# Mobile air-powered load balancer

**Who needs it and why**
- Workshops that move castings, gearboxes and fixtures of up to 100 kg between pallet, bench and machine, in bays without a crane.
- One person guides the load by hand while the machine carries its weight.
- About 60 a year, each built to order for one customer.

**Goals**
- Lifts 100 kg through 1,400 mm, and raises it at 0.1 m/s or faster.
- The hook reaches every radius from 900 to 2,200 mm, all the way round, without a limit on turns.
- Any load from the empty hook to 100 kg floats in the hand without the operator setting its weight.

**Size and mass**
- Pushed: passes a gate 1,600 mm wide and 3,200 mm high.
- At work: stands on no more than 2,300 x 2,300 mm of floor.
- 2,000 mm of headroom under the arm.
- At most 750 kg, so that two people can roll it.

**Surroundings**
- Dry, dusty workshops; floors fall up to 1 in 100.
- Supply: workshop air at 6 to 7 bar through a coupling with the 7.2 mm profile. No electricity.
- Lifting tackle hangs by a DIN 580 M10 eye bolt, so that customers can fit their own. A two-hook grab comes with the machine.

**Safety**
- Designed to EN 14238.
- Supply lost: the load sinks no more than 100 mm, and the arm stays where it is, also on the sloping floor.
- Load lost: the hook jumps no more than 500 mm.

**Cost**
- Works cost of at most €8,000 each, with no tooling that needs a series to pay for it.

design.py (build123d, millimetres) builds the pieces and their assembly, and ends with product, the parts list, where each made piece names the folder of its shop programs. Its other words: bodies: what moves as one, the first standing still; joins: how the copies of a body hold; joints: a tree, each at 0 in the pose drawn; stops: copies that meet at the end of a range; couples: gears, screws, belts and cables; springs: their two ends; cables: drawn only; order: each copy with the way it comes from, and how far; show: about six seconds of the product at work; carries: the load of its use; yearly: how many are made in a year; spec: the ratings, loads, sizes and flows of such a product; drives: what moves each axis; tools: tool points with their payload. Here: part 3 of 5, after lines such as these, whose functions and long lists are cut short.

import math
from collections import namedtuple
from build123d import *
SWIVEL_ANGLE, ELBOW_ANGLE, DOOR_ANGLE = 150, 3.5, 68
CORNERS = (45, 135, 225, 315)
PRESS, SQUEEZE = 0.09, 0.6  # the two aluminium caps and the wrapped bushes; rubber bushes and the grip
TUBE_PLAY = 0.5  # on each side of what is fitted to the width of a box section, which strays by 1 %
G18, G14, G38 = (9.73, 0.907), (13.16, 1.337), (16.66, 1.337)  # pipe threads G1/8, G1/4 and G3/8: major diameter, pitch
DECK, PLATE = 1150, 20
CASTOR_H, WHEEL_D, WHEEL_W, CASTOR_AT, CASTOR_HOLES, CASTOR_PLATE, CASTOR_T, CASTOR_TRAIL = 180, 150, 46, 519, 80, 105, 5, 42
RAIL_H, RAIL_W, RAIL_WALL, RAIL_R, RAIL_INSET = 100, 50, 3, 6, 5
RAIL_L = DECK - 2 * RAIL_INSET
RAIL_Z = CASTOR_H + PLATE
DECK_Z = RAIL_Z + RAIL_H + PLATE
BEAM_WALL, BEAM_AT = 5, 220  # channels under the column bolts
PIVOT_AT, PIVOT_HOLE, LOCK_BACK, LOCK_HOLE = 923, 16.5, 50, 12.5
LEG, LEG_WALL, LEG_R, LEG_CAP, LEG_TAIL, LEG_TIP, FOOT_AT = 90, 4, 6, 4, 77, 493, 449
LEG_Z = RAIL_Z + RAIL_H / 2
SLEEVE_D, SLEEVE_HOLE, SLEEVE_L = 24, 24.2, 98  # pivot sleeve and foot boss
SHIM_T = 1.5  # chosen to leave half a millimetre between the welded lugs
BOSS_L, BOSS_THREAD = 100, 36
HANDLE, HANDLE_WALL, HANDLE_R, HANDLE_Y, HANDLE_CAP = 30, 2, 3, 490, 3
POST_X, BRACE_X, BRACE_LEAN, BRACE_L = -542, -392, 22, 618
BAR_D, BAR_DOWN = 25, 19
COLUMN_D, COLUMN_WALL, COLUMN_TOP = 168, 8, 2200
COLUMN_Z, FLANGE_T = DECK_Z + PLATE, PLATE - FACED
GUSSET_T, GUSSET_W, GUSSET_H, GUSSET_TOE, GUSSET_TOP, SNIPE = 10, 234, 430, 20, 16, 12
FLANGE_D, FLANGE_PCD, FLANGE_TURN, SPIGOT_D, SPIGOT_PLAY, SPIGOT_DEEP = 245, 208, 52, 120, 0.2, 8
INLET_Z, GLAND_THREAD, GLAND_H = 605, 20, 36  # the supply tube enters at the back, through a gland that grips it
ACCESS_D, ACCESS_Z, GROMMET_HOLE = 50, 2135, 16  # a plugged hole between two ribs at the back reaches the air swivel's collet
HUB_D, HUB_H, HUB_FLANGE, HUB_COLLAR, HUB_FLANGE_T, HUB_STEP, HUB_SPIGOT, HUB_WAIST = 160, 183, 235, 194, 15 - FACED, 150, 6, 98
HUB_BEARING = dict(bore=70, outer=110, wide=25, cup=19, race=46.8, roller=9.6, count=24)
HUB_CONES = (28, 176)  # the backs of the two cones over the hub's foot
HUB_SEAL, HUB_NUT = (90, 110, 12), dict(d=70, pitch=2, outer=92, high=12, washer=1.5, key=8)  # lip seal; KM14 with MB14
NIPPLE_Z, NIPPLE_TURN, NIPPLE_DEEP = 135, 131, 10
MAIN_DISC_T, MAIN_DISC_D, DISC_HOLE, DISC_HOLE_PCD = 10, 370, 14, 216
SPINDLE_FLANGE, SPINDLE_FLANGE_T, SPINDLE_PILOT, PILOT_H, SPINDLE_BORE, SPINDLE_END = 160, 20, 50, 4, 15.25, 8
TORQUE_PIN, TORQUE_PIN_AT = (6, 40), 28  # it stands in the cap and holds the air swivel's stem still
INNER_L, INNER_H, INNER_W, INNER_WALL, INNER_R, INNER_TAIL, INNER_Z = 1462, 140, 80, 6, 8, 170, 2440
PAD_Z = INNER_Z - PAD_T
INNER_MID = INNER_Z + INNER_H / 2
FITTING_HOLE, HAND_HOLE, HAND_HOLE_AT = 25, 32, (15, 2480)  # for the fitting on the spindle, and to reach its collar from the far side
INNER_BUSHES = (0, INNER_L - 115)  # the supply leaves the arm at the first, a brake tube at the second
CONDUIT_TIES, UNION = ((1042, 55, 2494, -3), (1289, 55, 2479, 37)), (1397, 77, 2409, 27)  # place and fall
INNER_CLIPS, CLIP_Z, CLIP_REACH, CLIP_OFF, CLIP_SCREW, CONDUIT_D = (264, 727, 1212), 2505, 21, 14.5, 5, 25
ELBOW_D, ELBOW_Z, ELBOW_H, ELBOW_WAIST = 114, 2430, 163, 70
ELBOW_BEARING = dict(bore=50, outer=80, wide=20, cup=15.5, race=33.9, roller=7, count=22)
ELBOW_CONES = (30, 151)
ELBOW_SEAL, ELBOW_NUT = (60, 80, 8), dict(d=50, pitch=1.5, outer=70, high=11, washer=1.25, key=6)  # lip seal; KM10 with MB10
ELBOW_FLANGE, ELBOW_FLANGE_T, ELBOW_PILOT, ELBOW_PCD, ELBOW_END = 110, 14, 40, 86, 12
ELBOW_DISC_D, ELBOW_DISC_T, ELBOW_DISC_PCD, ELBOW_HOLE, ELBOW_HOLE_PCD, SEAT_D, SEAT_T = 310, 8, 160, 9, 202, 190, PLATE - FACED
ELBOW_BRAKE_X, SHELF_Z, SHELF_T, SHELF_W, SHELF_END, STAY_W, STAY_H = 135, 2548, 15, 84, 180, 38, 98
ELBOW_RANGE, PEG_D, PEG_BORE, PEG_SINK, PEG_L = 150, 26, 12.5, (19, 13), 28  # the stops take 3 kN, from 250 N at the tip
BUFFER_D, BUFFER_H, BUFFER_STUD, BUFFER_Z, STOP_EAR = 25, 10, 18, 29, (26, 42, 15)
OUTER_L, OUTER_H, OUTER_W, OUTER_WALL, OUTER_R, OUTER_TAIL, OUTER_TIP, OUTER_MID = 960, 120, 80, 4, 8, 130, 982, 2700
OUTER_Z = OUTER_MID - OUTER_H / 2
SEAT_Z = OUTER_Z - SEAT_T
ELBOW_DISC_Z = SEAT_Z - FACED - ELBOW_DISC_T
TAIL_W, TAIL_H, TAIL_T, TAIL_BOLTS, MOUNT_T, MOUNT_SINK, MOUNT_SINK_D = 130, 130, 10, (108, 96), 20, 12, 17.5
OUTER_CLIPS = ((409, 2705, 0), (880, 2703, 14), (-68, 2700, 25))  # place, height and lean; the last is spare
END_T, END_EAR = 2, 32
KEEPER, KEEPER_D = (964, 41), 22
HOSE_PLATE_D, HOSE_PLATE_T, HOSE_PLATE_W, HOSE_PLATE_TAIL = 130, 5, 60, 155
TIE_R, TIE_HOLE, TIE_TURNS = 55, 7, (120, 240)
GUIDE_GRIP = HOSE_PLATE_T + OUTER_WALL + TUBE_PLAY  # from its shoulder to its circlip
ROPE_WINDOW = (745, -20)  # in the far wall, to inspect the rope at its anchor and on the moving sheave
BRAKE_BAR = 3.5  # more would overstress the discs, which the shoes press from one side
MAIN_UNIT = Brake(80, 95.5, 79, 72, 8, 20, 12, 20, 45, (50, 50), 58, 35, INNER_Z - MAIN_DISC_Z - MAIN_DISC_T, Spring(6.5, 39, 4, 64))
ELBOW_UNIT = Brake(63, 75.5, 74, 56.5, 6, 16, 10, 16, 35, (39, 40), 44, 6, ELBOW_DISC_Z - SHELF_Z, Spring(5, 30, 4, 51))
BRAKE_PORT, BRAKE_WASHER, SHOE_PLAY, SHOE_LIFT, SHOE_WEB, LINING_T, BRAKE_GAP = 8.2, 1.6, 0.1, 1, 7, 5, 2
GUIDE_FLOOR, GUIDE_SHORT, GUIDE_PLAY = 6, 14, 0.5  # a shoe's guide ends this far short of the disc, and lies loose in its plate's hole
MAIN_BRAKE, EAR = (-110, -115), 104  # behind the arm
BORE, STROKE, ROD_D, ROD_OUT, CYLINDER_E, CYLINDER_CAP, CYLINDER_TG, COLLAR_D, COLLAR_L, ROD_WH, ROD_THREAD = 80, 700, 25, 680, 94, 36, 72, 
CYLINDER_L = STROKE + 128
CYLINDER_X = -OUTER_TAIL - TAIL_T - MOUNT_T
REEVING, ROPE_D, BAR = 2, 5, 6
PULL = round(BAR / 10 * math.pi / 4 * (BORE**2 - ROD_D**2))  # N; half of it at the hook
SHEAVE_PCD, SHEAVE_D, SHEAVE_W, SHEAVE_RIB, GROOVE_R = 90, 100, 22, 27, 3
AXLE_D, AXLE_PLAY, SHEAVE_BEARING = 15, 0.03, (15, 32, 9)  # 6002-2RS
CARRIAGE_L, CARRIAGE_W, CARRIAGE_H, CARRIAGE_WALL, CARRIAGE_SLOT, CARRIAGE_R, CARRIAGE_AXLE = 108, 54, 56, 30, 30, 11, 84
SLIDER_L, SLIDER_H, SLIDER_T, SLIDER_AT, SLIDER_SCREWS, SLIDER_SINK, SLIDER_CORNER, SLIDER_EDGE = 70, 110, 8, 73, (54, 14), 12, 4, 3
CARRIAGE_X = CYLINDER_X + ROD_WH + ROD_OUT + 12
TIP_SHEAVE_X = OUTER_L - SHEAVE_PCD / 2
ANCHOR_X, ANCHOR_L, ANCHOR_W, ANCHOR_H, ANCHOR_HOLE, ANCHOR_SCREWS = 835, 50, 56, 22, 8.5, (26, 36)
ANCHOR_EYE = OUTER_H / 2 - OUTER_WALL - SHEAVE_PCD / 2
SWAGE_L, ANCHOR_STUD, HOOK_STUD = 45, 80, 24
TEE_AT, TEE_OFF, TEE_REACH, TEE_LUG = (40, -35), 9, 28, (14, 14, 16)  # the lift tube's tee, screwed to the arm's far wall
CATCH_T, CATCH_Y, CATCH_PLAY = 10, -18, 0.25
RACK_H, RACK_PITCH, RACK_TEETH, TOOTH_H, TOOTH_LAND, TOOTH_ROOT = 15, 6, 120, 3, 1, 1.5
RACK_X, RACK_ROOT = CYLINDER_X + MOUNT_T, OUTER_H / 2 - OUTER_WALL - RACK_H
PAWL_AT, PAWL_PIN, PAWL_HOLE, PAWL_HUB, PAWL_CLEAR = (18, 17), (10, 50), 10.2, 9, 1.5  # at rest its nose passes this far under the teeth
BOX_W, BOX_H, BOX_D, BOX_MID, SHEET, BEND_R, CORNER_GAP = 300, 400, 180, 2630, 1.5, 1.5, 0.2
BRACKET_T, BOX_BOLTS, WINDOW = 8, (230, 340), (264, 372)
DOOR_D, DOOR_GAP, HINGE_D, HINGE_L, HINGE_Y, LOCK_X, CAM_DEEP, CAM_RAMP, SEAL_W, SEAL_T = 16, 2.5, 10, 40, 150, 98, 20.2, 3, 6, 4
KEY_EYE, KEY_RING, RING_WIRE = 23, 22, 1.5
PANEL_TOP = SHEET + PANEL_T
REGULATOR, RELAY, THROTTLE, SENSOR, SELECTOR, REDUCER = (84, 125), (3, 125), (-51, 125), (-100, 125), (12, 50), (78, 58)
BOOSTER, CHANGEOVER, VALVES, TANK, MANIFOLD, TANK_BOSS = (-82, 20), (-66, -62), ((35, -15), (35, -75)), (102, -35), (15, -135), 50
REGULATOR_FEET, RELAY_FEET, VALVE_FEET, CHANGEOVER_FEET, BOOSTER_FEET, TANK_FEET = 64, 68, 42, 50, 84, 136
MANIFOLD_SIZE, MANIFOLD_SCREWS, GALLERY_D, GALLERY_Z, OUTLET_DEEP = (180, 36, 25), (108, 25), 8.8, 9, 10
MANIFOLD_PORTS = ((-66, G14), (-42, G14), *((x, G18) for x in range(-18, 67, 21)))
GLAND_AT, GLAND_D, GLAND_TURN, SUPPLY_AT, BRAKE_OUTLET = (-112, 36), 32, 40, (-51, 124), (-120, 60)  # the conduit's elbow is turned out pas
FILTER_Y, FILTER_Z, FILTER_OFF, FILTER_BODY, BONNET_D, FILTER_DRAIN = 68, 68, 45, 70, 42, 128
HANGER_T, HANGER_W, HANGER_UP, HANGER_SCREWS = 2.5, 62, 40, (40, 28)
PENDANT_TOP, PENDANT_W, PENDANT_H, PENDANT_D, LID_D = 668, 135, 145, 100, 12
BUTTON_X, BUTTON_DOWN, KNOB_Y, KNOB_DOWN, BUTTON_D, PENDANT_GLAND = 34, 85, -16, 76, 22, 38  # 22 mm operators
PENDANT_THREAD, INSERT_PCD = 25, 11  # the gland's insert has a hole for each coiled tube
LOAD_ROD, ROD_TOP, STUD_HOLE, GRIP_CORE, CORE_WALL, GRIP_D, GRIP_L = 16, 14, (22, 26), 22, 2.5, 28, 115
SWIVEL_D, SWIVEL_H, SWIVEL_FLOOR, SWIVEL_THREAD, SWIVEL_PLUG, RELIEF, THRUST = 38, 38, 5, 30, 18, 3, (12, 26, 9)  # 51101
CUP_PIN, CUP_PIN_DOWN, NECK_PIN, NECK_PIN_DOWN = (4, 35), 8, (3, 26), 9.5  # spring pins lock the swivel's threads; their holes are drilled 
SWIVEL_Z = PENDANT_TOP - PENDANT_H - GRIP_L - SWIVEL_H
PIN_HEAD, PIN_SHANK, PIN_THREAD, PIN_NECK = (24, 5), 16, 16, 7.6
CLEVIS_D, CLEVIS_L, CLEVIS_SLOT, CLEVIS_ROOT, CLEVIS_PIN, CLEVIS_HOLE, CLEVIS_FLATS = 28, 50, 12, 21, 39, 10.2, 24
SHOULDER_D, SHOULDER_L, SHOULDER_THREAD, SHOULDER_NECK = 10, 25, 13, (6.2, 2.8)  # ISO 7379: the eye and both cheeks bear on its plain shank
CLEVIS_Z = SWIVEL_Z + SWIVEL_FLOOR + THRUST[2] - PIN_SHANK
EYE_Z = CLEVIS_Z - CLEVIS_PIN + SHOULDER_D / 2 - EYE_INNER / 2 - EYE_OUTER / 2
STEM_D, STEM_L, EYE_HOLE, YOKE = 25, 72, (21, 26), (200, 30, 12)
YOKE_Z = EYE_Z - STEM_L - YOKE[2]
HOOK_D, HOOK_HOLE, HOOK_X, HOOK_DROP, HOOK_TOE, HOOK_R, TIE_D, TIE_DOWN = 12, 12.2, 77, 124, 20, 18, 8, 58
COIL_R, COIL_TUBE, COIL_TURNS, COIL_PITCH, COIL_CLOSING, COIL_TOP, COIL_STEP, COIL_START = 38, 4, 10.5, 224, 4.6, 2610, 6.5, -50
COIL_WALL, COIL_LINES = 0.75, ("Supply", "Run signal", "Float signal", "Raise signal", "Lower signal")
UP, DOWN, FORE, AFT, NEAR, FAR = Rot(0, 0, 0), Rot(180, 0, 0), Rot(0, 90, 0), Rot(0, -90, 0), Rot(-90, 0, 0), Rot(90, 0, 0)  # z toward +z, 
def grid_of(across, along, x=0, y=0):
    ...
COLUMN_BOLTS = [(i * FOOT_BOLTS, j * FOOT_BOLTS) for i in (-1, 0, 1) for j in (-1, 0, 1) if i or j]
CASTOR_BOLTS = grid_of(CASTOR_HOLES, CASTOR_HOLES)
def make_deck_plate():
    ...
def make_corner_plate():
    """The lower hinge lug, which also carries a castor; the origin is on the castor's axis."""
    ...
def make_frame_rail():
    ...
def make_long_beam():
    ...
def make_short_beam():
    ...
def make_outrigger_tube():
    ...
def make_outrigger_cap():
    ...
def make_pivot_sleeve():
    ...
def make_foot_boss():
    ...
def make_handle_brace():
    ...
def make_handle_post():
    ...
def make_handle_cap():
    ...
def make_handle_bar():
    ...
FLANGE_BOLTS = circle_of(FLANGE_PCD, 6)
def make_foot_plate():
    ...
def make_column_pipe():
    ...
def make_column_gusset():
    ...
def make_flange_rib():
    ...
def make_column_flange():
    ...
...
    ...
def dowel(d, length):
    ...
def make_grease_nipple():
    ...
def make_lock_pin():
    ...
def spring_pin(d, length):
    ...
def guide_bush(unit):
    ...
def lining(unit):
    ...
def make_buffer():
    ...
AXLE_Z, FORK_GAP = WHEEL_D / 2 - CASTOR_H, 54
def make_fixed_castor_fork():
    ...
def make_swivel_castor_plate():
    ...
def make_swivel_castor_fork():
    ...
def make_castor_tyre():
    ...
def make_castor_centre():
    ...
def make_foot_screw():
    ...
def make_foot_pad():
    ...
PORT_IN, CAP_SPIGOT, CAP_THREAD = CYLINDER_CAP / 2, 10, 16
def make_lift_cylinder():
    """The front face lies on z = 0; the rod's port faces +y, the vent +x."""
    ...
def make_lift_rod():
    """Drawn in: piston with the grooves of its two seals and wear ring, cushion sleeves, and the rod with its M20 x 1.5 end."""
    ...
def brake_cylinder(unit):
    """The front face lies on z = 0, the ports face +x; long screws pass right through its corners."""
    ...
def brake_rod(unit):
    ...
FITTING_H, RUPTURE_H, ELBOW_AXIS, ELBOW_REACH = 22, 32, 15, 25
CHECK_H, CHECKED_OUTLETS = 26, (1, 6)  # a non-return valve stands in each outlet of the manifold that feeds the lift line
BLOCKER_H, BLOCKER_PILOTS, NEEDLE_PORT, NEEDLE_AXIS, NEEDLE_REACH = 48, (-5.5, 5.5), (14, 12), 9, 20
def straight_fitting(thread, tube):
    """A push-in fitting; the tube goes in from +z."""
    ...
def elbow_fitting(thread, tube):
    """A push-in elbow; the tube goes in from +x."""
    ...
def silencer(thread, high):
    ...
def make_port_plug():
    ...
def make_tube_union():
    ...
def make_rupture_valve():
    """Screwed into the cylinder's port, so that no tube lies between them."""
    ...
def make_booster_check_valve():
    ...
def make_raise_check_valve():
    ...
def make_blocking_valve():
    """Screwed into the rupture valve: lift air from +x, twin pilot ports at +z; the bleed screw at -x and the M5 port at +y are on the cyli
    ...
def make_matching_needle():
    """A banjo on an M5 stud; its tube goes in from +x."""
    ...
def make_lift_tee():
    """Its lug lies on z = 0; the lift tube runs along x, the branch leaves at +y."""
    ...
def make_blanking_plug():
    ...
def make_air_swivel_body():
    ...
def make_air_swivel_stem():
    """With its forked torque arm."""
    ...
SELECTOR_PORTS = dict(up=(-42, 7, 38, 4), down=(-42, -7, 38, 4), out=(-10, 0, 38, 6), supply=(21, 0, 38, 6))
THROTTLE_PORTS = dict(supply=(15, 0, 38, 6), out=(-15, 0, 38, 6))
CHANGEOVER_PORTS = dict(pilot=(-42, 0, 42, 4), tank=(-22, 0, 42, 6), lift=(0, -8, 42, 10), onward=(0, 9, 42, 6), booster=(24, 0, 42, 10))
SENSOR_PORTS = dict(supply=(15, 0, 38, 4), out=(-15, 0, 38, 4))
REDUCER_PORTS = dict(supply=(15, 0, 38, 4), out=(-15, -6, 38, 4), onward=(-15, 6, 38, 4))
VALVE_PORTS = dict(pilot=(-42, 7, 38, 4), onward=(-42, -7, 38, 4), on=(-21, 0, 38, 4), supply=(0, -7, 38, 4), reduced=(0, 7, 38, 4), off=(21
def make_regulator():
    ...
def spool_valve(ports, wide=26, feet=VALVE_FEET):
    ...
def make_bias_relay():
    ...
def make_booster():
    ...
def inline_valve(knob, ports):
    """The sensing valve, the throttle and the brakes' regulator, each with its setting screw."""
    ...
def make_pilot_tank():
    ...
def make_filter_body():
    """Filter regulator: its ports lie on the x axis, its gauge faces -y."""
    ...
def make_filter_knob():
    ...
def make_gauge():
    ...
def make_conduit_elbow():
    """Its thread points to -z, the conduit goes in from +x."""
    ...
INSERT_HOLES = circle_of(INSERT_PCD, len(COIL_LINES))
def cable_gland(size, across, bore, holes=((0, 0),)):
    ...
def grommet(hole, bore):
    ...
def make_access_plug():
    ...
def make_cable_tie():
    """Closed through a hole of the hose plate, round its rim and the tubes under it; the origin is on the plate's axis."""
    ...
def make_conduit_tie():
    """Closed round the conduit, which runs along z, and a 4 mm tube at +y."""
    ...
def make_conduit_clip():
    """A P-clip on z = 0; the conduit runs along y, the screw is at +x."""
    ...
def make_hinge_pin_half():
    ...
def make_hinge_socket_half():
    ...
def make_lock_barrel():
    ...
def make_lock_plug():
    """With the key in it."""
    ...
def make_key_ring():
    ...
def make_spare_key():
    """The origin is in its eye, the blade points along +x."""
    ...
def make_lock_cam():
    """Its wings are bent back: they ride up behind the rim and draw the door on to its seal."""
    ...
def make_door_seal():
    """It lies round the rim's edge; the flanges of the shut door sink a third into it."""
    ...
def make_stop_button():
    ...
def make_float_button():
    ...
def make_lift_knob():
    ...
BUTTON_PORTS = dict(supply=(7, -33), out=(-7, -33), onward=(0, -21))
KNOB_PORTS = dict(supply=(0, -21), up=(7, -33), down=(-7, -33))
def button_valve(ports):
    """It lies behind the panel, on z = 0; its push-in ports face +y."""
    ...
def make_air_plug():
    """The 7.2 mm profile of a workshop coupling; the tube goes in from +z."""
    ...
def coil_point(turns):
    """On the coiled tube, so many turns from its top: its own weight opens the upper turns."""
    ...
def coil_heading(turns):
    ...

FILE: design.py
def coiled_tube():
    with BuildPart() as coil:
        with BuildLine():
            heading = coil_heading(0)
            for k in range(round(6 * COIL_TURNS)):
                heading = TangentArc(coil_point(k / 6), coil_point((k + 1) / 6), tangent=heading) % 1
        with BuildSketch(Plane(coil_point(0), z_dir=coil_heading(0))):
            Circle(COIL_TUBE / 2)
            Circle(COIL_TUBE / 2 - COIL_WALL, mode=Mode.SUBTRACT)
        sweep()
    return coil.part


# ---------------------------------------------------------------- Where things stand
def facing(origin, x_dir, z_dir):
    return Plane(origin, x_dir, z_dir).location


GROUND = Location()
LEGS = [Rot(0, 0, turn) * Pos(PIVOT_AT, 0, 0) for turn in CORNERS]
CORNER_SEATS = [Rot(0, 0, turn - 45) * Pos(CASTOR_AT, CASTOR_AT, CASTOR_H) for turn in CORNERS]
FIXED_CASTORS = [Pos(CASTOR_AT, side * CASTOR_AT, CASTOR_H) for side in (1, -1)]
SWIVEL_CASTORS = [Pos(-CASTOR_AT, side * CASTOR_AT, CASTOR_H) for side in (1, -1)]
FIXED_WHEELS = [seat * Pos(0, 0, AXLE_Z) * NEAR for seat in FIXED_CASTORS]
SWIVEL_WHEELS = [fork * Pos(CASTOR_TRAIL, 0, AXLE_Z) * NEAR for fork in SWIVEL_CASTORS]
BRACES = [Pos(BRACE_X, side * HANDLE_Y, DECK_Z) * Rot(0, -BRACE_LEAN, 0) for side in (-1, 1)]
HUB = Pos(0, 0, COLUMN_TOP) * Rot(0, 0, FLANGE_TURN)
NIPPLE = HUB * Rot(0, 0, NIPPLE_ANGLE) * Pos(HUB_D / 2, 0, NIPPLE_Z) * FORE
HUB_CAP = HUB * Pos(0, 0, -HUB_SPIGOT)
INLET = Pos(COLUMN_D / 2, 0, INLET_Z) * FORE
ARM = Rot(0, 0, SWIVEL_ANGLE)
SPINDLE = ARM * Pos(0, 0, COLUMN_TOP)
AIR_SWIVEL, AIR_STEM = (frame * Pos(0, 0, SPINDLE_END) * DOWN for frame in (SPINDLE, HUB))
ELBOW = ARM * Pos(INNER_L, 0, ELBOW_Z)
SHELF = ARM * Pos(INNER_L, 0, SHELF_Z)
BRAKES = [ARM * Pos(*MAIN_BRAKE, INNER_Z + MAIN_UNIT.flange) * Rot(0, 0, -90) * DOWN, SHELF * Pos(ELBOW_BRAKE_X, 0, -ELBOW_UNIT.flange)]
BRAKE_UNITS = (MAIN_UNIT, ELBOW_UNIT)
ROD_ENDS, SHOE_FACES, GUIDE_MOUTHS = zip(*[[brake * Pos(0, 0, z) for z in brake_levels(unit)] for brake, unit in zip(BRAKES, BRAKE_UNITS)])
BRAKE_PORTS = [brake * Pos(unit.side / 2, 0, z) * FORE * Rot(0, 0, 90) for brake, unit in zip(BRAKES, BRAKE_UNITS) for z in (BRAKE_PORT - unit.long, -BRAKE_PORT)]  # on, off
MAIN_BRAKE_SEATS, ELBOW_BRAKE_SEATS = ([brake * Pos(x, y, -unit.long) * DOWN for x, y in grid_of(unit.holes, unit.holes)] for brake, unit in zip(BRAKES, BRAKE_UNITS))
BUFFERS = [SHELF * Rot(0, 0, side * (180 - ELBOW_RANGE)) * facing((ELBOW_DISC_PCD / 2, -side * (PEG_D / 2 + BUFFER_H), SHELF_T + BUFFER_Z), (-side, 0, 0), (0, side, 0)) for side in (-1, 1)]
BOX = ARM * facing((-INNER_TAIL - BRACKET_T, 0, BOX_MID), (0, -1, 0), (-1, 0, 0))
HINGE = BOX * Pos(-BOX_W / 2 - HINGE_D / 2, 0, BOX_D + DOOR_GAP / 2)
HINGES = [HINGE * Pos(0, side * HINGE_Y, 0) * NEAR for side in (-1, 1)]
DOOR = HINGE * Rot(0, -DOOR_ANGLE, 0) * Pos(BOX_W / 2 + HINGE_D / 2, 0, DOOR_D + DOOR_GAP / 2) * DOWN
LOCK = DOOR * Pos(LOCK_X, 0, 0) * DOWN
KEY = LOCK * Rot(0, 0, -90)
RING_DROP = KEY_RING / 2 + 2.4 - RING_WIRE / 2  # from an eye to the ring's centre
FILTER = BOX * facing((-BOX_W / 2 - FILTER_OFF, FILTER_Y, FILTER_Z), (0, 0, 1), (0, 1, 0))
FILTER_PORTS = [FILTER * Rot(0, 0, turn) * Pos(FILTER_BODY / 2, 0, 0) * FORE for turn in (180, 0)]  # in, out
GAUGE = FILTER * Pos(0, -31, 8) * FAR
HANGER = BOX * facing((-BOX_W / 2, HANGER_Y, FILTER_Z), (-1, 0, 0), (0, 1, 0))
HANGER_BOLTS = [BOX * Pos(-BOX_W / 2, y, z) * AFT for y, z in HANGER_HOLES]
GLAND = BOX * facing((GLAND_AT[0], -BOX_H / 2, GLAND_AT[1]), (0, 0, -1), (0, -1, 0)) * Rot(0, 0, -GLAND_TURN)
GROMMETS = [ARM * Pos(x, 0, INNER_Z + INNER_H) for x in INNER_BUSHES]
*TIES, TUBE_UNION = (ARM * Pos(x, y, z) * Rot(0, 90 + fall, 0) for x, y, z, fall in (*CONDUIT_TIES, UNION))
HAND_PLUG = ARM * Pos(HAND_HOLE_AT[0], -INNER_W / 2, HAND_HOLE_AT[1]) * FAR
BOX_GROMMETS = [BOX * Pos(SUPPLY_AT[0], -BOX_H / 2, SUPPLY_AT[1]) * FAR, BOX * Pos(BOX_W / 2, *BRAKE_OUTLET) * FORE]
PLATE_TOP = BOX * Pos(0, 0, PANEL_TOP)
BLOCK = PLATE_TOP * Pos(*MANIFOLD)
OUTLETS = [BLOCK * Pos(x, 0, MANIFOLD_SIZE[2]) for x, _ in MANIFOLD_PORTS]
CHECK_VALVES = [OUTLETS[k] for k in CHECKED_OUTLETS]
FITTING_SEATS = [outlet * Pos(0, 0, CHECK_H if k in CHECKED_OUTLETS else 0) for k, outlet in enumerate(OUTLETS)]
PLUGS = [BLOCK * Rot(0, 0, turn) * Pos(MANIFOLD_SIZE[0] / 2, 0, GALLERY_Z) * FORE for turn in (0, 180)]
JIB = ARM * Pos(INNER_L, 0, 0) * Rot(0, 0, ELBOW_ANGLE)
KNUCKLE, ELBOW_DISC, SEAT, BEAM = (JIB * Pos(0, 0, z) for z in (ELBOW_Z, ELBOW_DISC_Z, SEAT_Z, OUTER_MID))
MOUNT = BEAM * facing((CYLINDER_X, 0, 0), (0, 1, 0), (1, 0, 0))
CYLINDER = BEAM * facing((CYLINDER_X, 0, 0), (0, 0, 1), (1, 0, 0))
LIFT_PORT = BEAM * Pos(CYLINDER_X - PORT_IN, -CYLINDER_E / 2, 0) * FAR * Rot(0, 0, -90)
BLOCKER = LIFT_PORT * Pos(0, 0, RUPTURE_H)
NEEDLE = BLOCKER * Pos(0, *NEEDLE_PORT) * NEAR * Rot(0, 0, 180)
TEE = BEAM * Pos(TEE_AT[0], -OUTER_W / 2, TEE_AT[1]) * FAR

CARRIAGE = BEAM * Pos(CARRIAGE_X, 0, 0)
PAWL = CARRIAGE * Pos(PAWL_AT[0], CATCH_Y + CATCH_T / 2, PAWL_AT[1]) * FAR
RACK = BEAM * Pos(RACK_X, CATCH_Y + CATCH_T / 2, RACK_ROOT + RACK_H) * FAR
ACCESS_PLUGS = [Rot(0, 0, FLANGE_TURN) * Pos(COLUMN_D / 2, 0, ACCESS_Z) * FORE, BEAM * Pos(ROPE_WINDOW[0], -OUTER_W / 2, ROPE_WINDOW[1]) * FAR]
SLIDERS = [CARRIAGE * Pos(SLIDER_AT, CARRIAGE_W / 2, 0) * NEAR, CARRIAGE * Pos(SLIDER_AT, -CARRIAGE_W / 2, 0) * FAR]
SHEAVES = [CARRIAGE * Pos(CARRIAGE_AXLE, 0, 0) * NEAR, BEAM * Pos(TIP_SHEAVE_X, 0, 0) * NEAR]
SHEAVE_BEARINGS = [sheave * side * Pos(0, 0, SHEAVE_W / 2 - SHEAVE_BEARING[2]) for sheave in SHEAVES for side in (UP, DOWN)]
ANCHOR = BEAM * Pos(ANCHOR_X, 0, OUTER_WALL - OUTER_H / 2)
ROPE_END = ANCHOR * Pos(-ANCHOR_L / 2 - 13, 0, ANCHOR_EYE) * AFT
HOSE_PLATE = JIB * Pos(OUTER_L, 0, OUTER_Z - HOSE_PLATE_T)
KEEPER_AXIS = BEAM * Pos(KEEPER[0], 0, KEEPER[1]) * NEAR
CLIPS = [*[ARM * facing((x, INNER_W / 2, CLIP_Z), (0, 0, 1), (0, 1, 0)) for x in INNER_CLIPS],
         *[JIB * facing((x, OUTER_W / 2, z), (0, 0, 1), (0, 1, 0)) * Rot(0, 0, -lean) for x, z, lean in OUTER_CLIPS]]
ROPE = JIB * Pos(OUTER_L, 0, 0)
PENDANT = ROPE * Pos(0, 0, PENDANT_TOP)
OPERATORS = [*[PENDANT * facing((side * BUTTON_X, PENDANT_D / 2, -BUTTON_DOWN), (-1, 0, 0), (0, 1, 0)) for side in (1, -1)], PENDANT * facing((-PENDANT_W / 2, KNOB_Y, -KNOB_DOWN), (0, -1, 0), (-1, 0, 0))]
LID_SCREWS = [PENDANT * Pos(side * PENDANT_W / 2, LID_SCREW_IN - PENDANT_D / 2, rise * LID_SCREW_Y - PENDANT_H / 2) * (FORE if side > 0 else AFT) for side in (1, -1) for rise in (-1, 1)]
HOOK_STUD_Z = ROD_TOP + 4.5
CLEVIS_AXIS = ROPE * Pos(0, 0, CLEVIS_Z - CLEVIS_PIN) * NEAR
SHOULDER_END = CLEVIS_AXIS * Pos(0, 0, CLEVIS_FLATS / 2 - SHOULDER_L) * DOWN
COILS = [ROPE * Pos(0, 0, COIL_TOP - k * COIL_STEP) for k in range(len(COIL_LINES))]
COUPLING = Pos(400, -190, DECK_Z + 8.5) * Rot(0, 0, -35) * FORE * Rot(0, 0, 90)
CAM = KEY * Pos(0, 0, -CAM_DEEP)


def bearing_pair(housing, bearing, cones):
    """The upper and the lower bearing, back to back."""
    return housing * Pos(0, 0, cones[1] - bearing["wide"]), housing * Pos(0, 0, cones[0] + bearing["wide"]) * DOWN


def each(places, piece):
    return [place * piece for place in places]


def spots(frame, points, z=0, turn=UP):
    return [frame * Pos(x, y, z) * turn for x, y in points]


if __name__ == "__main__":
    coil, sheave = coiled_tube(), make_sheave()
    tyre, centre = make_castor_tyre(), make_castor_centre()
    assembly = Compound(children=[
        Pos(0, 0, DECK_Z - PLATE) * make_deck_plate(),  # Deck plate-1
        *each([Rot(0, 0, 90 * k) * Pos(0, (RAIL_L - RAIL_W) / 2, LEG_Z) for k in range(4)], make_frame_rail()),  # Frame rail
        *each([Rot(0, 0, turn) * Pos(0, BEAM_AT, LEG_Z) * NEAR for turn in (0, 180)], make_long_beam()),  # Long beam
        *each([Rot(0, 0, turn) * Pos(0, BEAM_AT, LEG_Z) * NEAR for turn in (90, 270)], make_short_beam()),  # Short beam
        *each(CORNER_SEATS, make_corner_plate()),  # Corner plate
        *each(BRACES, make_handle_brace()),  # Handle brace
        *each([Pos(POST_X, side * HANDLE_Y, DECK_Z) for side in (-1, 1)], make_handle_post()),  # Handle post
        *each([brace * Pos(0, 0, BRACE_L) for brace in BRACES], make_handle_cap()),  # Handle cap
        BRACES[0] * Pos(0, HANDLE / 2, BRACE_L - BAR_DOWN) * NEAR * make_handle_bar(),  # Handle bar-1
        *each(FIXED_CASTORS, make_fixed_castor_fork()),  # Fixed castor fork
        *each(FIXED_WHEELS, centre),  # Fixed castor centre
        *each(FIXED_WHEELS, tyre),  # Fixed castor tyre
        *each(SWIVEL_CASTORS, make_swivel_castor_plate()),  # Swivel castor plate
        *each(SWIVEL_CASTORS, make_swivel_castor_fork()),  # Swivel castor fork
        *each(SWIVEL_WHEELS, centre),  # Swivel castor centre
        *each(SWIVEL_WHEELS, tyre),  # Swivel castor tyre
        *each([p for seat in CORNER_SEATS for p in spots(seat, CASTOR_BOLTS, -CASTOR_T, DOWN)], hex_bolt(10, 16)),  # Castor bolt
        *each([leg * Pos(0, 0, LEG_Z) for leg in LEGS], make_outrigger_tube()),  # Outrigger tube
        *each([leg * end for leg in LEGS for end in (Pos(LEG_TIP, 0, LEG_Z) * FORE, Pos(-LEG_TAIL, 0, LEG_Z) * AFT)], make_outrigger_cap()),  # Outrigger cap
        *each([leg * Pos(0, 0, DECK_Z - PLATE - SLEEVE_L) for leg in LEGS], make_pivot_sleeve()),  # Pivot sleeve
        *each([leg * Pos(0, 0, RAIL_Z) for leg in LEGS], ring(SLEEVE_D, 17, SHIM_T)),  # Pivot shim
        *each([leg * Pos(FOOT_AT, 0, LEG_Z - BOSS_L / 2) for leg in LEGS], make_foot_boss()),  # Foot boss
        *each([leg * Pos(FOOT_AT, 0, 0) for leg in LEGS], make_foot_screw()),  # Levelling foot
        *each([leg * Pos(FOOT_AT, 0, 0) for leg in LEGS], make_foot_pad()),  # Foot pad
        *each([leg * Pos(FOOT_AT, 0, LEG_Z + BOSS_L / 2) for leg in LEGS], nut(16, 14.8)),  # Foot nut
        *each([leg * Pos(0, 0, CASTOR_H) * DOWN for leg in LEGS], socket_screw(16, 170)),  # Pivot bolt
        *each([leg * Pos(0, 0, DECK_Z) for leg in LEGS], ring(30, 17, 3)),  # Pivot washer
        *each([leg * Pos(0, 0, DECK_Z + 3) for leg in LEGS], nylon_nut(16, 14.8, 19.6)),  # Pivot nut
        *each([leg * Pos(-LOCK_BACK, 0, DECK_Z) for leg in LEGS], make_lock_pin()),  # Lock pin
        Pos(0, 0, DECK_Z) * make_foot_plate(),  # Foot plate-1
        Pos(0, 0, COLUMN_Z) * make_column_pipe(),  # Column pipe-1
        *each([Rot(0, 0, turn) * Pos(COLUMN_D / 2, GUSSET_T / 2, COLUMN_Z) * FAR for turn in CORNERS], make_column_gusset()),  # Column gusset
        HUB * Pos(0, 0, -FLANGE_T) * make_column_flange(),  # Column flange-1
        *each([HUB * Rot(0, 0, 30 + 60 * k) * Pos(COLUMN_D / 2, -GUSSET_T / 2, -FLANGE_T) * NEAR for k in range(6)], make_flange_rib()),  # Flange rib
        *each(spots(GROUND, COLUMN_BOLTS, COLUMN_Z), ring(30, 17, 3)),  # Column washer
        *each(spots(GROUND, COLUMN_BOLTS, COLUMN_Z + 3), hex_bolt(16, 40)),  # Column bolt
        *each(GROMMETS + BOX_GROMMETS, grommet(GROMMET_HOLE, 10.6)),  # Grommet
        INLET * cable_gland(GLAND_THREAD, 27, 10),  # Inlet gland-1
        *each(ACCESS_PLUGS, make_access_plug()),  # Access plug
        HAND_PLUG * grommet(HAND_HOLE, 4.4),  # Hand hole plug-1
        COUPLING * make_air_plug(),  # Air plug-1
        HUB * make_hub(),  # Hub-1
        HUB * make_hub_flange(),  # Hub flange-1
        HUB * Pos(0, 0, HUB_H - HUB_FLANGE_T) * make_hub_collar(),  # Hub collar-1
        *each(spots(HUB, FLANGE_BOLTS, -FLANGE_T, DOWN), hex_bolt(12, 35)),  # Hub bolt
        NIPPLE * make_grease_nipple(),  # Grease nipple-1
        *each(bearing_pair(HUB, HUB_BEARING, HUB_CONES), bearing_cup(**HUB_BEARING)),  # Main bearing cup
        *each(bearing_pair(SPINDLE, HUB_BEARING, HUB_CONES), bearing_cone(**HUB_BEARING)),  # Main bearing cone
        HUB * Pos(0, 0, HUB_H + MAIN_DISC_T - 1) * DOWN * lip_seal(*HUB_SEAL),  # Main seal-1
        HUB_CAP * make_hub_cap(),  # Hub cap-1
        HUB_CAP * Pos(-TORQUE_PIN_AT, 0, 0) * DOWN * dowel(*TORQUE_PIN),  # Torque pin-1
        HUB * Pos(0, 0, HUB_H) * make_main_disc(),  # Main disc-1
        *each(spots(HUB, MAIN_DISC_SCREWS, HUB_H + MAIN_DISC_T), socket_screw(8, 20)),  # Main disc screw
        ARM * Pos(0, 0, PAD_Z) * make_main_spindle(),  # Main spindle-1
        SPINDLE * Pos(0, 0, HUB_CONES[0] - HUB_NUT["washer"]) * tab_washer(**HUB_NUT),  # Main tab washer-1
        SPINDLE * Pos(0, 0, HUB_CONES[0] - HUB_NUT["washer"]) * DOWN * locknut(**HUB_NUT),  # Main locknut-1
        AIR_SWIVEL * make_air_swivel_body(),  # Air swivel body-1
        AIR_STEM * make_air_swivel_stem(),  # Air swivel stem-1
        ARM * Pos(0, 0, PAD_Z + PILOT_H) * straight_fitting(G38, 10),  # Spindle fitting-1
        ARM * Pos(0, 0, INNER_MID) * make_inner_tube(),  # Inner tube-1
        ARM * Pos(0, 0, PAD_Z) * make_arm_pad(),  # Arm pad-1
        *each(spots(ARM, SPINDLE_SCREWS, INNER_Z), socket_screw(12, 35)),  # Spindle screw
        BOX * Pos(0, 0, -BRACKET_T) * make_box_bracket(),  # Box bracket-1
        ELBOW * make_elbow_housing(),  # Elbow housing-1
        SHELF * make_brake_shelf(),  # Brake shelf-1
        SHELF * Pos(ELBOW_D / 2, -GUSSET_T / 2, 0) * NEAR * make_shelf_stay(),  # Shelf stay-1
        *each([buffer * Pos(0, 0, -STOP_EAR[2]) for buffer in BUFFERS], make_stop_ear()),  # Stop ear
        *each(BUFFERS, make_buffer()),  # Stop buffer
        BRAKES[0] * brake_cylinder(MAIN_UNIT),  # Main brake cylinder-1
        BRAKES[0] * brake_rod(MAIN_UNIT),  # Main brake rod-1
        *each(MAIN_BRAKE_SEATS, ring(16, 8.4, BRAKE_WASHER)),  # Main brake washer
        *each([seat * Pos(0, 0, BRAKE_WASHER) for seat in MAIN_BRAKE_SEATS], socket_screw(8, 130)),  # Main brake screw
        BRAKES[0] * make_main_brake_guide(),  # Main brake guide-1
        GUIDE_MOUTHS[0] * DOWN * guide_bush(MAIN_UNIT),  # Main brake bush-1
        BRAKES[0] * Pos(0, 0, GUIDE_FLOOR) * make_main_brake_spring(),  # Main brake spring-1
        BRAKES[0] * make_main_brake_shoe(),  # Main brake shoe-1
        SHOE_FACES[0] * lining(MAIN_UNIT),  # Main brake lining-1
        ROD_ENDS[0] * Pos(0, 0, SHOE_WEB) * socket_screw(12, 25),  # Main shoe screw-1
        BRAKES[1] * brake_cylinder(ELBOW_UNIT),  # Elbow brake cylinder-1
        BRAKES[1] * brake_rod(ELBOW_UNIT),  # Elbow brake rod-1
        *each(ELBOW_BRAKE_SEATS, ring(12, 6.4, BRAKE_WASHER)),  # Elbow brake washer
        *each([seat * Pos(0, 0, BRAKE_WASHER) for seat in ELBOW_BRAKE_SEATS], socket_screw(6, 90)),  # Elbow brake screw
        BRAKES[1] * make_elbow_brake_guide(),  # Elbow brake guide-1
        GUIDE_MOUTHS[1] * DOWN * guide_bush(ELBOW_UNIT),  # Elbow brake bush-1
        BRAKES[1] * Pos(0, 0, GUIDE_FLOOR) * make_elbow_brake_spring(),  # Elbow brake spring-1
        BRAKES[1] * make_elbow_brake_shoe(),  # Elbow brake shoe-1
        SHOE_FACES[1] * lining(ELBOW_UNIT),  # Elbow brake lining-1
        ROD_ENDS[1] * Pos(0, 0, SHOE_WEB) * socket_screw(10, 20),  # Elbow shoe screw-1
        *each(BRAKE_PORTS, elbow_fitting(G18, 4)),  # Brake fitting
        *each(bearing_pair(ELBOW, ELBOW_BEARING, ELBOW_CONES), bearing_cup(**ELBOW_BEARING)),  # Elbow bearing cup
        *each(bearing_pair(KNUCKLE, ELBOW_BEARING, ELBOW_CONES), bearing_cone(**ELBOW_BEARING)),  # Elbow bearing cone
        ELBOW * Pos(0, 0, ELBOW_H - 1) * DOWN * lip_seal(*ELBOW_SEAL),  # Elbow seal-1
        ELBOW * make_elbow_cap(),  # Elbow cap-1
        SEAT * make_elbow_spindle(),  # Elbow spindle-1
        *each(spots(SEAT, ELBOW_SCREWS, -ELBOW_FLANGE_T, DOWN), hex_bolt(10, 30)),  # Elbow screw
        KNUCKLE * Pos(0, 0, ELBOW_CONES[0] - ELBOW_NUT["washer"]) * tab_washer(**ELBOW_NUT),  # Elbow tab washer-1
        KNUCKLE * Pos(0, 0, ELBOW_CONES[0] - ELBOW_NUT["washer"]) * DOWN * locknut(**ELBOW_NUT),  # Elbow locknut-1
        ELBOW_DISC * make_elbow_disc(),  # Elbow disc-1
        *each(spots(ELBOW_DISC, ELBOW_DISC_SCREWS, 0, DOWN), button_screw(8, 20)),  # Elbow disc screw
        ELBOW_DISC * Pos(*PEG_AT, -PEG_L) * make_stop_peg(),  # Stop peg-1
        ELBOW_DISC * Pos(*PEG_AT, PEG_SINK[1] - PEG_L) * DOWN * socket_screw(12, 40),  # Peg screw-1
        SEAT * make_arm_seat(),  # Arm seat-1
        BEAM * make_outer_tube(),  # Outer tube-1
        MOUNT * Pos(0, 0, MOUNT_T) * make_tail_flange(),  # Tail flange-1
        MOUNT * make_cylinder_plate(),  # Cylinder plate-1
        *each(spots(MOUNT, grid_of(*TAIL_BOLTS), MOUNT_T + TAIL_T), socket_screw(8, 30)),  # Tail screw
        *each(spots(MOUNT, grid_of(CYLINDER_TG, CYLINDER_TG), MOUNT_T - MOUNT_SINK), socket_screw(10, 20)),  # Cylinder screw
        CYLINDER * make_lift_cylinder(),  # Lift cylinder-1
        CYLINDER * Pos(0, 0, ROD_OUT) * make_lift_rod(),  # Lift rod-1
        CYLINDER * Pos(CYLINDER_E / 2, 0, PORT_IN - CYLINDER_L) * FORE * silencer(G38, 28),  # Silencer-1
        LIFT_PORT * make_rupture_valve(),  # Rupture valve-1
        BLOCKER * make_blocking_valve(),  # Blocking valve-1
        NEEDLE * make_matching_needle(),  # Matching needle-1
        TEE * make_lift_tee(),  # Lift tee-1
        TEE * Pos(*TEE_LUG) * button_screw(4, 20),  # Tee screw-1
        CARRIAGE * AFT * nut(20, 10),  # Rod nut-1
        CARRIAGE * make_carriage(),  # Carriage-1
        *each(SLIDERS, make_slider()),  # Slider
        *each([p for slider in SLIDERS for p in spots(slider * Pos(-SLIDER_AT, 0, 0), SLIDER_HOLES, SLIDER_T - 0.4)], make_slider_screw()),  # Slider screw
        *each(SHEAVES, sheave),  # Sheave
        *each(SHEAVE_BEARINGS, ring(SHEAVE_BEARING[1], 21, SHEAVE_BEARING[2])),  # Sheave bearing outer
        *each(SHEAVE_BEARINGS, ring(20.4, SHEAVE_BEARING[0], SHEAVE_BEARING[2])),  # Sheave bearing inner
        SHEAVES[0] * make_carriage_axle(),  # Carriage axle-1
        *each([SHEAVES[0] * side * Pos(0, 0, SHEAVE_W / 2) for side in (UP, DOWN)], make_carriage_spacer()),  # Carriage spacer
        SHEAVES[1] * make_tip_axle(),  # Tip axle-1
        *each([SHEAVES[1] * side * Pos(0, 0, SHEAVE_W / 2) for side in (UP, DOWN)], make_tip_spacer()),  # Tip spacer
        *each([*[SHEAVES[1] * side * Pos(0, 0, OUTER_W / 2 + TUBE_PLAY + 0.05) for side in (UP, DOWN)], HOSE_PLATE * Pos(0, 0, GUIDE_GRIP + 0.05)], make_circlip()),  # Circlip
        RACK * make_catch_rack(),  # Catch rack-1
        *each(spots(BEAM, RACK_HOLES, OUTER_H / 2), button_screw(6, 12)),  # Rack screw
        PAWL * make_catch_pawl(),  # Catch pawl-1
        CARRIAGE * Pos(PAWL_AT[0], -CARRIAGE_W / 2, PAWL_AT[1]) * NEAR * dowel(*PAWL_PIN),  # Pawl pin-1
        ANCHOR * make_rope_anchor(),  # Rope anchor-1
        ROPE_END * rope_terminal(ROPE_D, 8, ANCHOR_STUD),  # Anchor terminal-1
        *each([ANCHOR * Pos(-ANCHOR_L / 2, 0, ANCHOR_EYE) * AFT, *[ANCHOR * Pos(ANCHOR_L / 2 + x, 0, ANCHOR_EYE) * FORE for x in (0, 6.8)]], nut(8, 6.8)),  # Anchor nut
        HOSE_PLATE * make_hose_plate(),  # Hose plate-1
        *each(spots(HOSE_PLATE * Pos(ANCHOR_X - OUTER_L, 0, 0), ANCHOR_BOLTS, 0, DOWN), button_screw(8, 25)),  # Anchor screw
        HOSE_PLATE * make_rope_guide(),  # Rope guide-1
        *each([HOSE_PLATE * Rot(0, 0, turn) for turn in TIE_TURNS], make_cable_tie()),  # Cable tie
        BEAM * facing((OUTER_TIP, 0, 0), (0, -1, 0), (-1, 0, 0)) * make_end_cover(),  # End cover-1
        KEEPER_AXIS * Pos(0, 0, END_T - END_W / 2) * make_rope_keeper(),  # Rope keeper-1
        KEEPER_AXIS * Pos(0, 0, OUTER_W / 2) * socket_screw(6, 90),  # Keeper bolt-1
        KEEPER_AXIS * DOWN * Pos(0, 0, OUTER_W / 2) * nylon_nut(6, 5.2, 7),  # Keeper nut-1
        *each(CLIPS, make_conduit_clip()),  # Conduit clip
        *each([clip * Pos(CLIP_REACH, 0, 2) for clip in CLIPS], button_screw(CLIP_SCREW, 6)),  # Clip screw
        *each(TIES, make_conduit_tie()),  # Conduit tie
        TUBE_UNION * make_tube_union(),  # Tube union-1
        BOX * make_box_body(),  # Box body-1
        BOX * Pos(0, 0, BOX_D - SHEET) * make_box_rim(),  # Box rim-1
        *each(HINGES, make_hinge_pin_half()),  # Hinge pin half
        *each(HINGES, make_hinge_socket_half()),  # Hinge socket half
        DOOR * make_box_door(),  # Box door-1
        LOCK * make_lock_barrel(),  # Lock barrel-1
        KEY * make_lock_plug(),  # Lock plug-1
        KEY * Pos(RING_DROP, 0, KEY_EYE) * make_key_ring(),  # Key ring-1
        KEY * Pos(2 * RING_DROP, 0, KEY_EYE) * make_spare_key(),  # Spare key-1
        LOCK * Pos(0, 0, -SHEET) * DOWN * nut(19, 3, 22),  # Lock nut-1
        CAM * make_lock_cam(),  # Lock cam-1
        CAM * Pos(0, 0, -2) * DOWN * ring(9, 4.3, 0.8),  # Cam washer-1
        CAM * Pos(0, 0, -2.8) * DOWN * button_screw(4, 8),  # Cam screw-1
        BOX * Pos(0, 0, BOX_D) * make_door_seal(),  # Door seal-1
        BOX * Pos(0, 0, SHEET) * make_valve_plate(),  # Valve plate-1
        *each(spots(PLATE_TOP, grid_of(*BOX_BOLTS)), socket_screw(8, 16)),  # Box screw
        PLATE_TOP * Pos(*REGULATOR) * make_regulator(),  # Precision regulator-1
        PLATE_TOP * Pos(*RELAY) * make_bias_relay(),  # Bias relay-1

        PLATE_TOP * Pos(*CHANGEOVER) * spool_valve(CHANGEOVER_PORTS, 34, CHANGEOVER_FEET),  # Changeover valve-1
        PLATE_TOP * Pos(*REDUCER) * inline_valve(16, REDUCER_PORTS),  # Brake regulator-1
        PLATE_TOP * Pos(*SELECTOR) * spool_valve(SELECTOR_PORTS),  # Selector valve-1
        *each(spots(PLATE_TOP, VALVES), spool_valve(VALVE_PORTS)),  # Brake valve
        PLATE_TOP * Pos(*VALVES[0]) * Pos(*VALVE_PORTS["pilot"][:3]) * make_blanking_plug(),  # Blanking plug-1
        PLATE_TOP * Pos(*BOOSTER) * make_booster(),  # Booster-1
        PLATE_TOP * Pos(*TANK) * make_pilot_tank(),  # Pilot tank-1
        PLATE_TOP * Pos(*THROTTLE) * inline_valve(14, THROTTLE_PORTS),  # Throttle valve-1
        PLATE_TOP * Pos(*SENSOR) * inline_valve(10, SENSOR_PORTS),  # Sensing valve-1
        *each(spots(PLATE_TOP, UNIT_FEET, 3), socket_screw(5, 8)),  # Unit screw
        BLOCK * make_manifold(),  # Manifold-1
        *each(spots(BLOCK, MANIFOLD_HOLES, MANIFOLD_SIZE[2]), socket_screw(5, 30)),  # Manifold screw
        *each(PLUGS, make_port_plug()),  # Port plug
        CHECK_VALVES[0] * make_booster_check_valve(),  # Booster check valve-1
        CHECK_VALVES[1] * make_raise_check_valve(),  # Raise check valve-1
        FITTING_SEATS[0] * straight_fitting(G14, 10),  # Inlet fitting-1
        FITTING_SEATS[1] * straight_fitting(G14, 8),  # Booster fitting-1
        *each(FITTING_SEATS[2:-1], straight_fitting(G18, 4)),  # Signal fitting
        FITTING_SEATS[-1] * straight_fitting(G18, 6),  # Raise fitting-1
        HANGER * make_filter_hanger(),  # Filter hanger-1
        *each([bolt * Pos(0, 0, HANGER_T) for bolt in HANGER_BOLTS], button_screw(6, 12)),  # Hanger screw
        *each([bolt * DOWN * Pos(0, 0, SHEET) for bolt in HANGER_BOLTS], nut(6, 5.2)),  # Hanger nut
        FILTER * make_filter_body(),  # Filter regulator-1
        FILTER * make_filter_knob(),  # Filter knob-1
        HANGER * Pos(FILTER_OFF, 0, HANGER_T) * nut(BONNET_D, 9, 48),  # Filter nut-1
        *each([GAUGE, PLATE_TOP * Pos(*TANK, TANK_BOSS)], make_gauge()),  # Gauge
        *each(FILTER_PORTS, elbow_fitting(G38, 10)),  # Filter fitting
        GLAND * make_conduit_elbow(),  # Conduit elbow-1
        GLAND * Rot(0, 0, GLAND_TURN) * DOWN * Pos(0, 0, SHEET) * nut(GLAND_D, 7, 41),  # Conduit nut-1
        COILS[0] * coil,  # Supply coil-1
        COILS[1] * coil,  # Run signal coil-1
        COILS[2] * coil,  # Float signal coil-1
        COILS[3] * coil,  # Raise signal coil-1
        COILS[4] * coil,  # Lower signal coil-1
        PENDANT * Pos(0, PENDANT_D / 2, -PENDANT_H / 2) * FAR * make_pendant_case(),  # Pendant case-1
        PENDANT * Pos(0, -PENDANT_D / 2, -PENDANT_H / 2) * NEAR * make_pendant_lid(),  # Pendant lid-1
        *each(LID_SCREWS, button_screw(2.9, 9.5)),  # Lid screw
        PENDANT * Pos(0, 0, SHEET - PENDANT_H) * make_pendant_strut(),  # Pendant strut-1
        PENDANT * make_load_rod(),  # Load rod-1
        PENDANT * Pos(0, 0, ROD_END) * make_swivel_plug(),  # Swivel plug-1
        PENDANT * Pos(0, 0, ROD_END + SWIVEL_PLUG) * make_grip_tube(),  # Grip tube-1
        PENDANT * nut(16, 8),  # Pendant nut-1
        PENDANT * Pos(0, 0, HOOK_STUD_Z) * rope_terminal(ROPE_D, 8, HOOK_STUD),  # Hook terminal-1
        PENDANT * Pos(0, 0, ROD_TOP) * nut(8, 4),  # Terminal nut-1
        PENDANT * Pos(PENDANT_GLAND, 0, 0) * cable_gland(PENDANT_THREAD, 30, COIL_TUBE, INSERT_HOLES),  # Pendant gland-1
        PENDANT * Pos(PENDANT_GLAND, 0, -SHEET) * DOWN * nut(PENDANT_THREAD, 6, 32),  # Gland nut-1
        OPERATORS[0] * make_stop_button(),  # Stop button-1
        OPERATORS[1] * make_float_button(),  # Float button-1
        OPERATORS[2] * make_lift_knob(),  # Lift knob-1
        OPERATORS[0] * Pos(0, 0, -SHEET) * button_valve(BUTTON_PORTS),  # Button valve-1
        OPERATORS[1] * Pos(0, 0, -SHEET) * button_valve(BUTTON_PORTS),  # Float valve-1
        OPERATORS[2] * Pos(0, 0, -SHEET) * button_valve(KNOB_PORTS),  # Knob valve-1
        ROPE * Pos(0, 0, SWIVEL_Z + SWIVEL_H) * ring(GRIP_D, GRIP_CORE - SQUEEZE, GRIP_L),  # Grip-1
        ROPE * Pos(0, 0, SWIVEL_Z) * make_swivel_housing(),  # Swivel housing-1
        ROPE * Pos(0, 0, SWIVEL_Z + SWIVEL_FLOOR) * make_thrust_washer(),  # Thrust bearing lower-1
        ROPE * Pos(0, 0, SWIVEL_Z + SWIVEL_FLOOR + THRUST[2] - 2.5) * ring(THRUST[1] - 0.2, THRUST[0], 2.5),  # Thrust bearing upper-1
        ROPE * Pos(0, 0, CLEVIS_Z + PIN_SHANK) * make_swivel_pin(),  # Swivel pin-1
        ROPE * Pos(0, 0, CLEVIS_Z) * make_clevis(),  # Clevis-1
        ROPE * Pos(0, 0, SWIVEL_Z + SWIVEL_H - CUP_PIN_DOWN) * NEAR * spring_pin(*CUP_PIN),  # Cup spring pin-1
        ROPE * Pos(0, 0, CLEVIS_Z - NECK_PIN_DOWN) * NEAR * spring_pin(*NECK_PIN),  # Clevis spring pin-1
        CLEVIS_AXIS * Pos(0, 0, CLEVIS_FLATS / 2) * make_clevis_bolt(),  # Clevis bolt-1
        SHOULDER_END * ring(16, 8.4, 1.6),  # Clevis washer-1
        SHOULDER_END * Pos(0, 0, 1.6) * nylon_nut(8, 6.8, 9.2),  # Clevis nut-1
        ROPE * Pos(0, 0, EYE_Z) * make_eye_bolt(),  # Eye bolt-1
        ROPE * Pos(0, 0, EYE_Z - STEM_L) * make_grab_stem(),  # Grab stem-1
        ROPE * Pos(0, 0, YOKE_Z) * make_grab_yoke(),  # Grab yoke-1
        *each([ROPE * Pos(side * HOOK_X, 0, YOKE_Z + YOKE[2]) for side in (1, -1)], make_grab_hook()),  # Grab hook
        ROPE * Pos(0, 0, YOKE_Z + YOKE[2] - TIE_DOWN) * FORE * make_grab_tie(),  # Grab tie-1
    ])


# ---------------------------------------------------------------- The product
def at(frame, x=0, y=0, z=0):
    return [round(v, 3) for v in (frame * Pos(x, y, z)).position]


def way(frame, x=0, y=0, z=1):
    return [round(v, 6) for v in ((frame * Pos(x, y, z)).position - frame.position).normalized()]


def copies(name, first=1, last=None):
    return [f"{name}-{k}" for k in range(first, (last or first) + 1)]


def firsts(*names):
    return [f"{name}-1" for name in names]


def thread(size, start, end, male=False):
    """Along the piece's z, or between two points."""
    ends = [list(p) if isinstance(p, (tuple, list)) else [0, 0, p] for p in (start, end)]
    return {"male": male, "d": size[0], "pitch": size[1], "from": ends[0], "to": ends[1]}


def made(name, material, finish, *threads):
    return name, {"folder": name.lower().replace(" ", "_"), "material": material, "finish": finish, **({"threads": list(threads)} if threads else {})}


def standard(name, size, finish="zinc steel"):
    return name, {"bought": size, "finish": finish}


def unit(name, sold_as, material, finish, grams, *threads, **more):
    return name, {"bought": sold_as, "material": material, "finish": finish, "grams": grams, **({"threads": list(threads)} if threads else {}), **more}


def put(names, frame=GROUND, side=(0, 0, 1), travel=60):
    return {"put": [names] if isinstance(names, str) else names, "from": way(frame, *side), "travel": travel}


def put_along(name, frame, *moves):
    """Its way, from its place outward."""
    return {"put": [name], "path": [[round(v, 3) for v in (frame * Pos(*move)).position - frame.position] for move in moves]}


def one_by_one(names, frames, side=(0, 0, 1), travel=60):
    return [put(name, frame, side, travel) for name, frame in zip(names, frames)]


def group(name, first, *steps):
    return {"group": name, "steps": [{"put": [first] if isinstance(first, str) else first}, *steps]}


def joint(name, kind, on, moves, frame, side=(0, 0, 1), **more):
    return {"name": name, "type": kind, "on": on, "moves": moves, "at": at(frame), "axis": way(frame, *side), **more}


def joined(kind, first, *others):
    return [[other, first, kind] for other in others]


STEEL, S355, C45, ALLOY, TURNING, DC01, ALUMINIUM, ACETAL = "mild steel S235", "structural steel S355", "steel C45", "alloy steel 42CrMo4", "free-cutting steel 11SMnPb30", "steel DC01", "aluminium 6061-T6", "acetal (POM)"
SPRING, WEAR = "spring steel", "wear steel 450 HB"
ORANGE, GREY, ZINC, BLACK, BRIGHT = "#f2920e paint", "#aeaebc paint", "zinc steel", "blackened steel", "aluminium"
M5, M6, M8, M10, M12, M16, M20_FINE, M30_FINE = (5, 0.8), (6, 1), (8, 1.25), (10, 1.5), (12, 1.75), (16, 2), (20, 1.5), (SWIVEL_THREAD, 1.5)
ABOVE, BELOW, FORWARD, BACK, NEAR_SIDE, FAR_SIDE = (0, 0, 1), (0, 0, -1), (1, 0, 0), (-1, 0, 0), (0, 1, 0), (0, -1, 0)
LIFT_CYLINDER = f"ISO 15552 low-friction air cylinder {BORE} x {STROKE}, pulls {PULL} N at {BAR} bar"
BRAKE_NAMES, BRAKE_PUSH = ("Main", "Elbow"), [round(BRAKE_BAR / 10 * math.pi / 4 * size.bore**2) for size in BRAKE_UNITS]
BRAKE_CYLINDERS = [f"ISO 21287 compact air cylinder {size.bore} x 25 with extended rod, 10 bar, pushes {push} N at {BRAKE_BAR} bar" for size, push in zip(BRAKE_UNITS, BRAKE_PUSH)]
FIXED_CASTOR, SWIVEL_CASTOR = "fixed castor, polyurethane 150 x 46, 400 kg", "swivel castor with brake, polyurethane 150 x 46, 400 kg"
FOOT, FILTER_UNIT, AIR_JOINT = "levelling foot M16 x 320, base 80, rubber pad, 1200 kg", "filter regulator G3/8, 5 um, 0.5 to 8.5 bar", "rotary air joint G3/8 with torque arm, 10 mm tube, 10 bar"
MAIN_TAPER, ELBOW_TAPER, THRUST_UNIT = "taper roller bearing 32014, 70 x 110 x 25", "taper roller bearing 32010, 50 x 80 x 20", "thrust bearing 51101 with its cage, 10 kN"
DOOR_HINGE, CAM_LOCK, COIL = "weld-on bullet hinge 10 x 40", "cam lock 19 x 20, with key", "polyurethane spiral air tube 4 x 2.5, coil 76, 10 bar"
COIL_COLOURS = "#4a3444 rubber", "#b8c4dc rubber", "#b8c4dc rubber", "#2f78b4 rubber", "#2f78b4 rubber"
FITTING = thread(G18, 0, -6.5, True), thread(G14, 0, -6.5, True), thread(G38, 0, -6.5, True)

PIECES = dict([
    *[made(name, STEEL, ORANGE) for name in (
        "Deck plate", "Frame rail", "Long beam", "Short beam", "Corner plate", "Handle brace", "Handle post", "Handle cap", "Handle bar", "Outrigger tube", "Outrigger cap", "Pivot sleeve",
        "Foot plate", "Column pipe", "Column gusset", "Column flange", "Flange rib", "Arm pad", "Box bracket", "Brake shelf", "Shelf stay", "Stop ear", "Arm seat", "Tail flange")],
    *[made(name, S355, ORANGE) for name in ("Inner tube", "Outer tube", "Elbow housing")],
    made("Foot boss", STEEL, ORANGE, thread(M16, 0, BOSS_THREAD)), made("Hub", S355, "chrome"), made("Hub flange", S355, "chrome"), made("Hub collar", S355, "chrome"),
    made("Main spindle", ALLOY, "bright steel", thread((HUB_NUT["d"], HUB_NUT["pitch"]), COLUMN_TOP - PAD_Z + SPINDLE_END, COLUMN_TOP - PAD_Z + HUB_CONES[0], True)),
    made("Elbow spindle", ALLOY, "bright steel", thread((ELBOW_NUT["d"], ELBOW_NUT["pitch"]), ELBOW_Z - SEAT_Z + ELBOW_END, ELBOW_Z - SEAT_Z + ELBOW_CONES[0], True)),
    made("Main disc", C45, ZINC), made("Elbow disc", C45, ZINC), made("Hub cap", ALUMINIUM, BRIGHT), made("Elbow cap", ALUMINIUM, ORANGE), made("Stop peg", TURNING, BLACK),
    *[made(f"{name} brake {part}", material, finish) for name in BRAKE_NAMES for part, material, finish in (("guide", ALUMINIUM, BRIGHT), ("shoe", TURNING, BLACK), ("spring", SPRING, "oiled spring steel"))],
    made("Cylinder plate", ALUMINIUM, BRIGHT), made("Carriage", C45, ZINC), made("Slider", ACETAL, "white plastic"), made("Sheave", C45, ZINC), made("Catch pawl", WEAR, BLACK), made("Catch rack", WEAR, BLACK),
    made("Carriage axle", C45, BLACK), made("Tip axle", C45, BLACK), made("Carriage spacer", TURNING, ZINC), made("Tip spacer", TURNING, ZINC), made("Rope anchor", C45, ZINC),
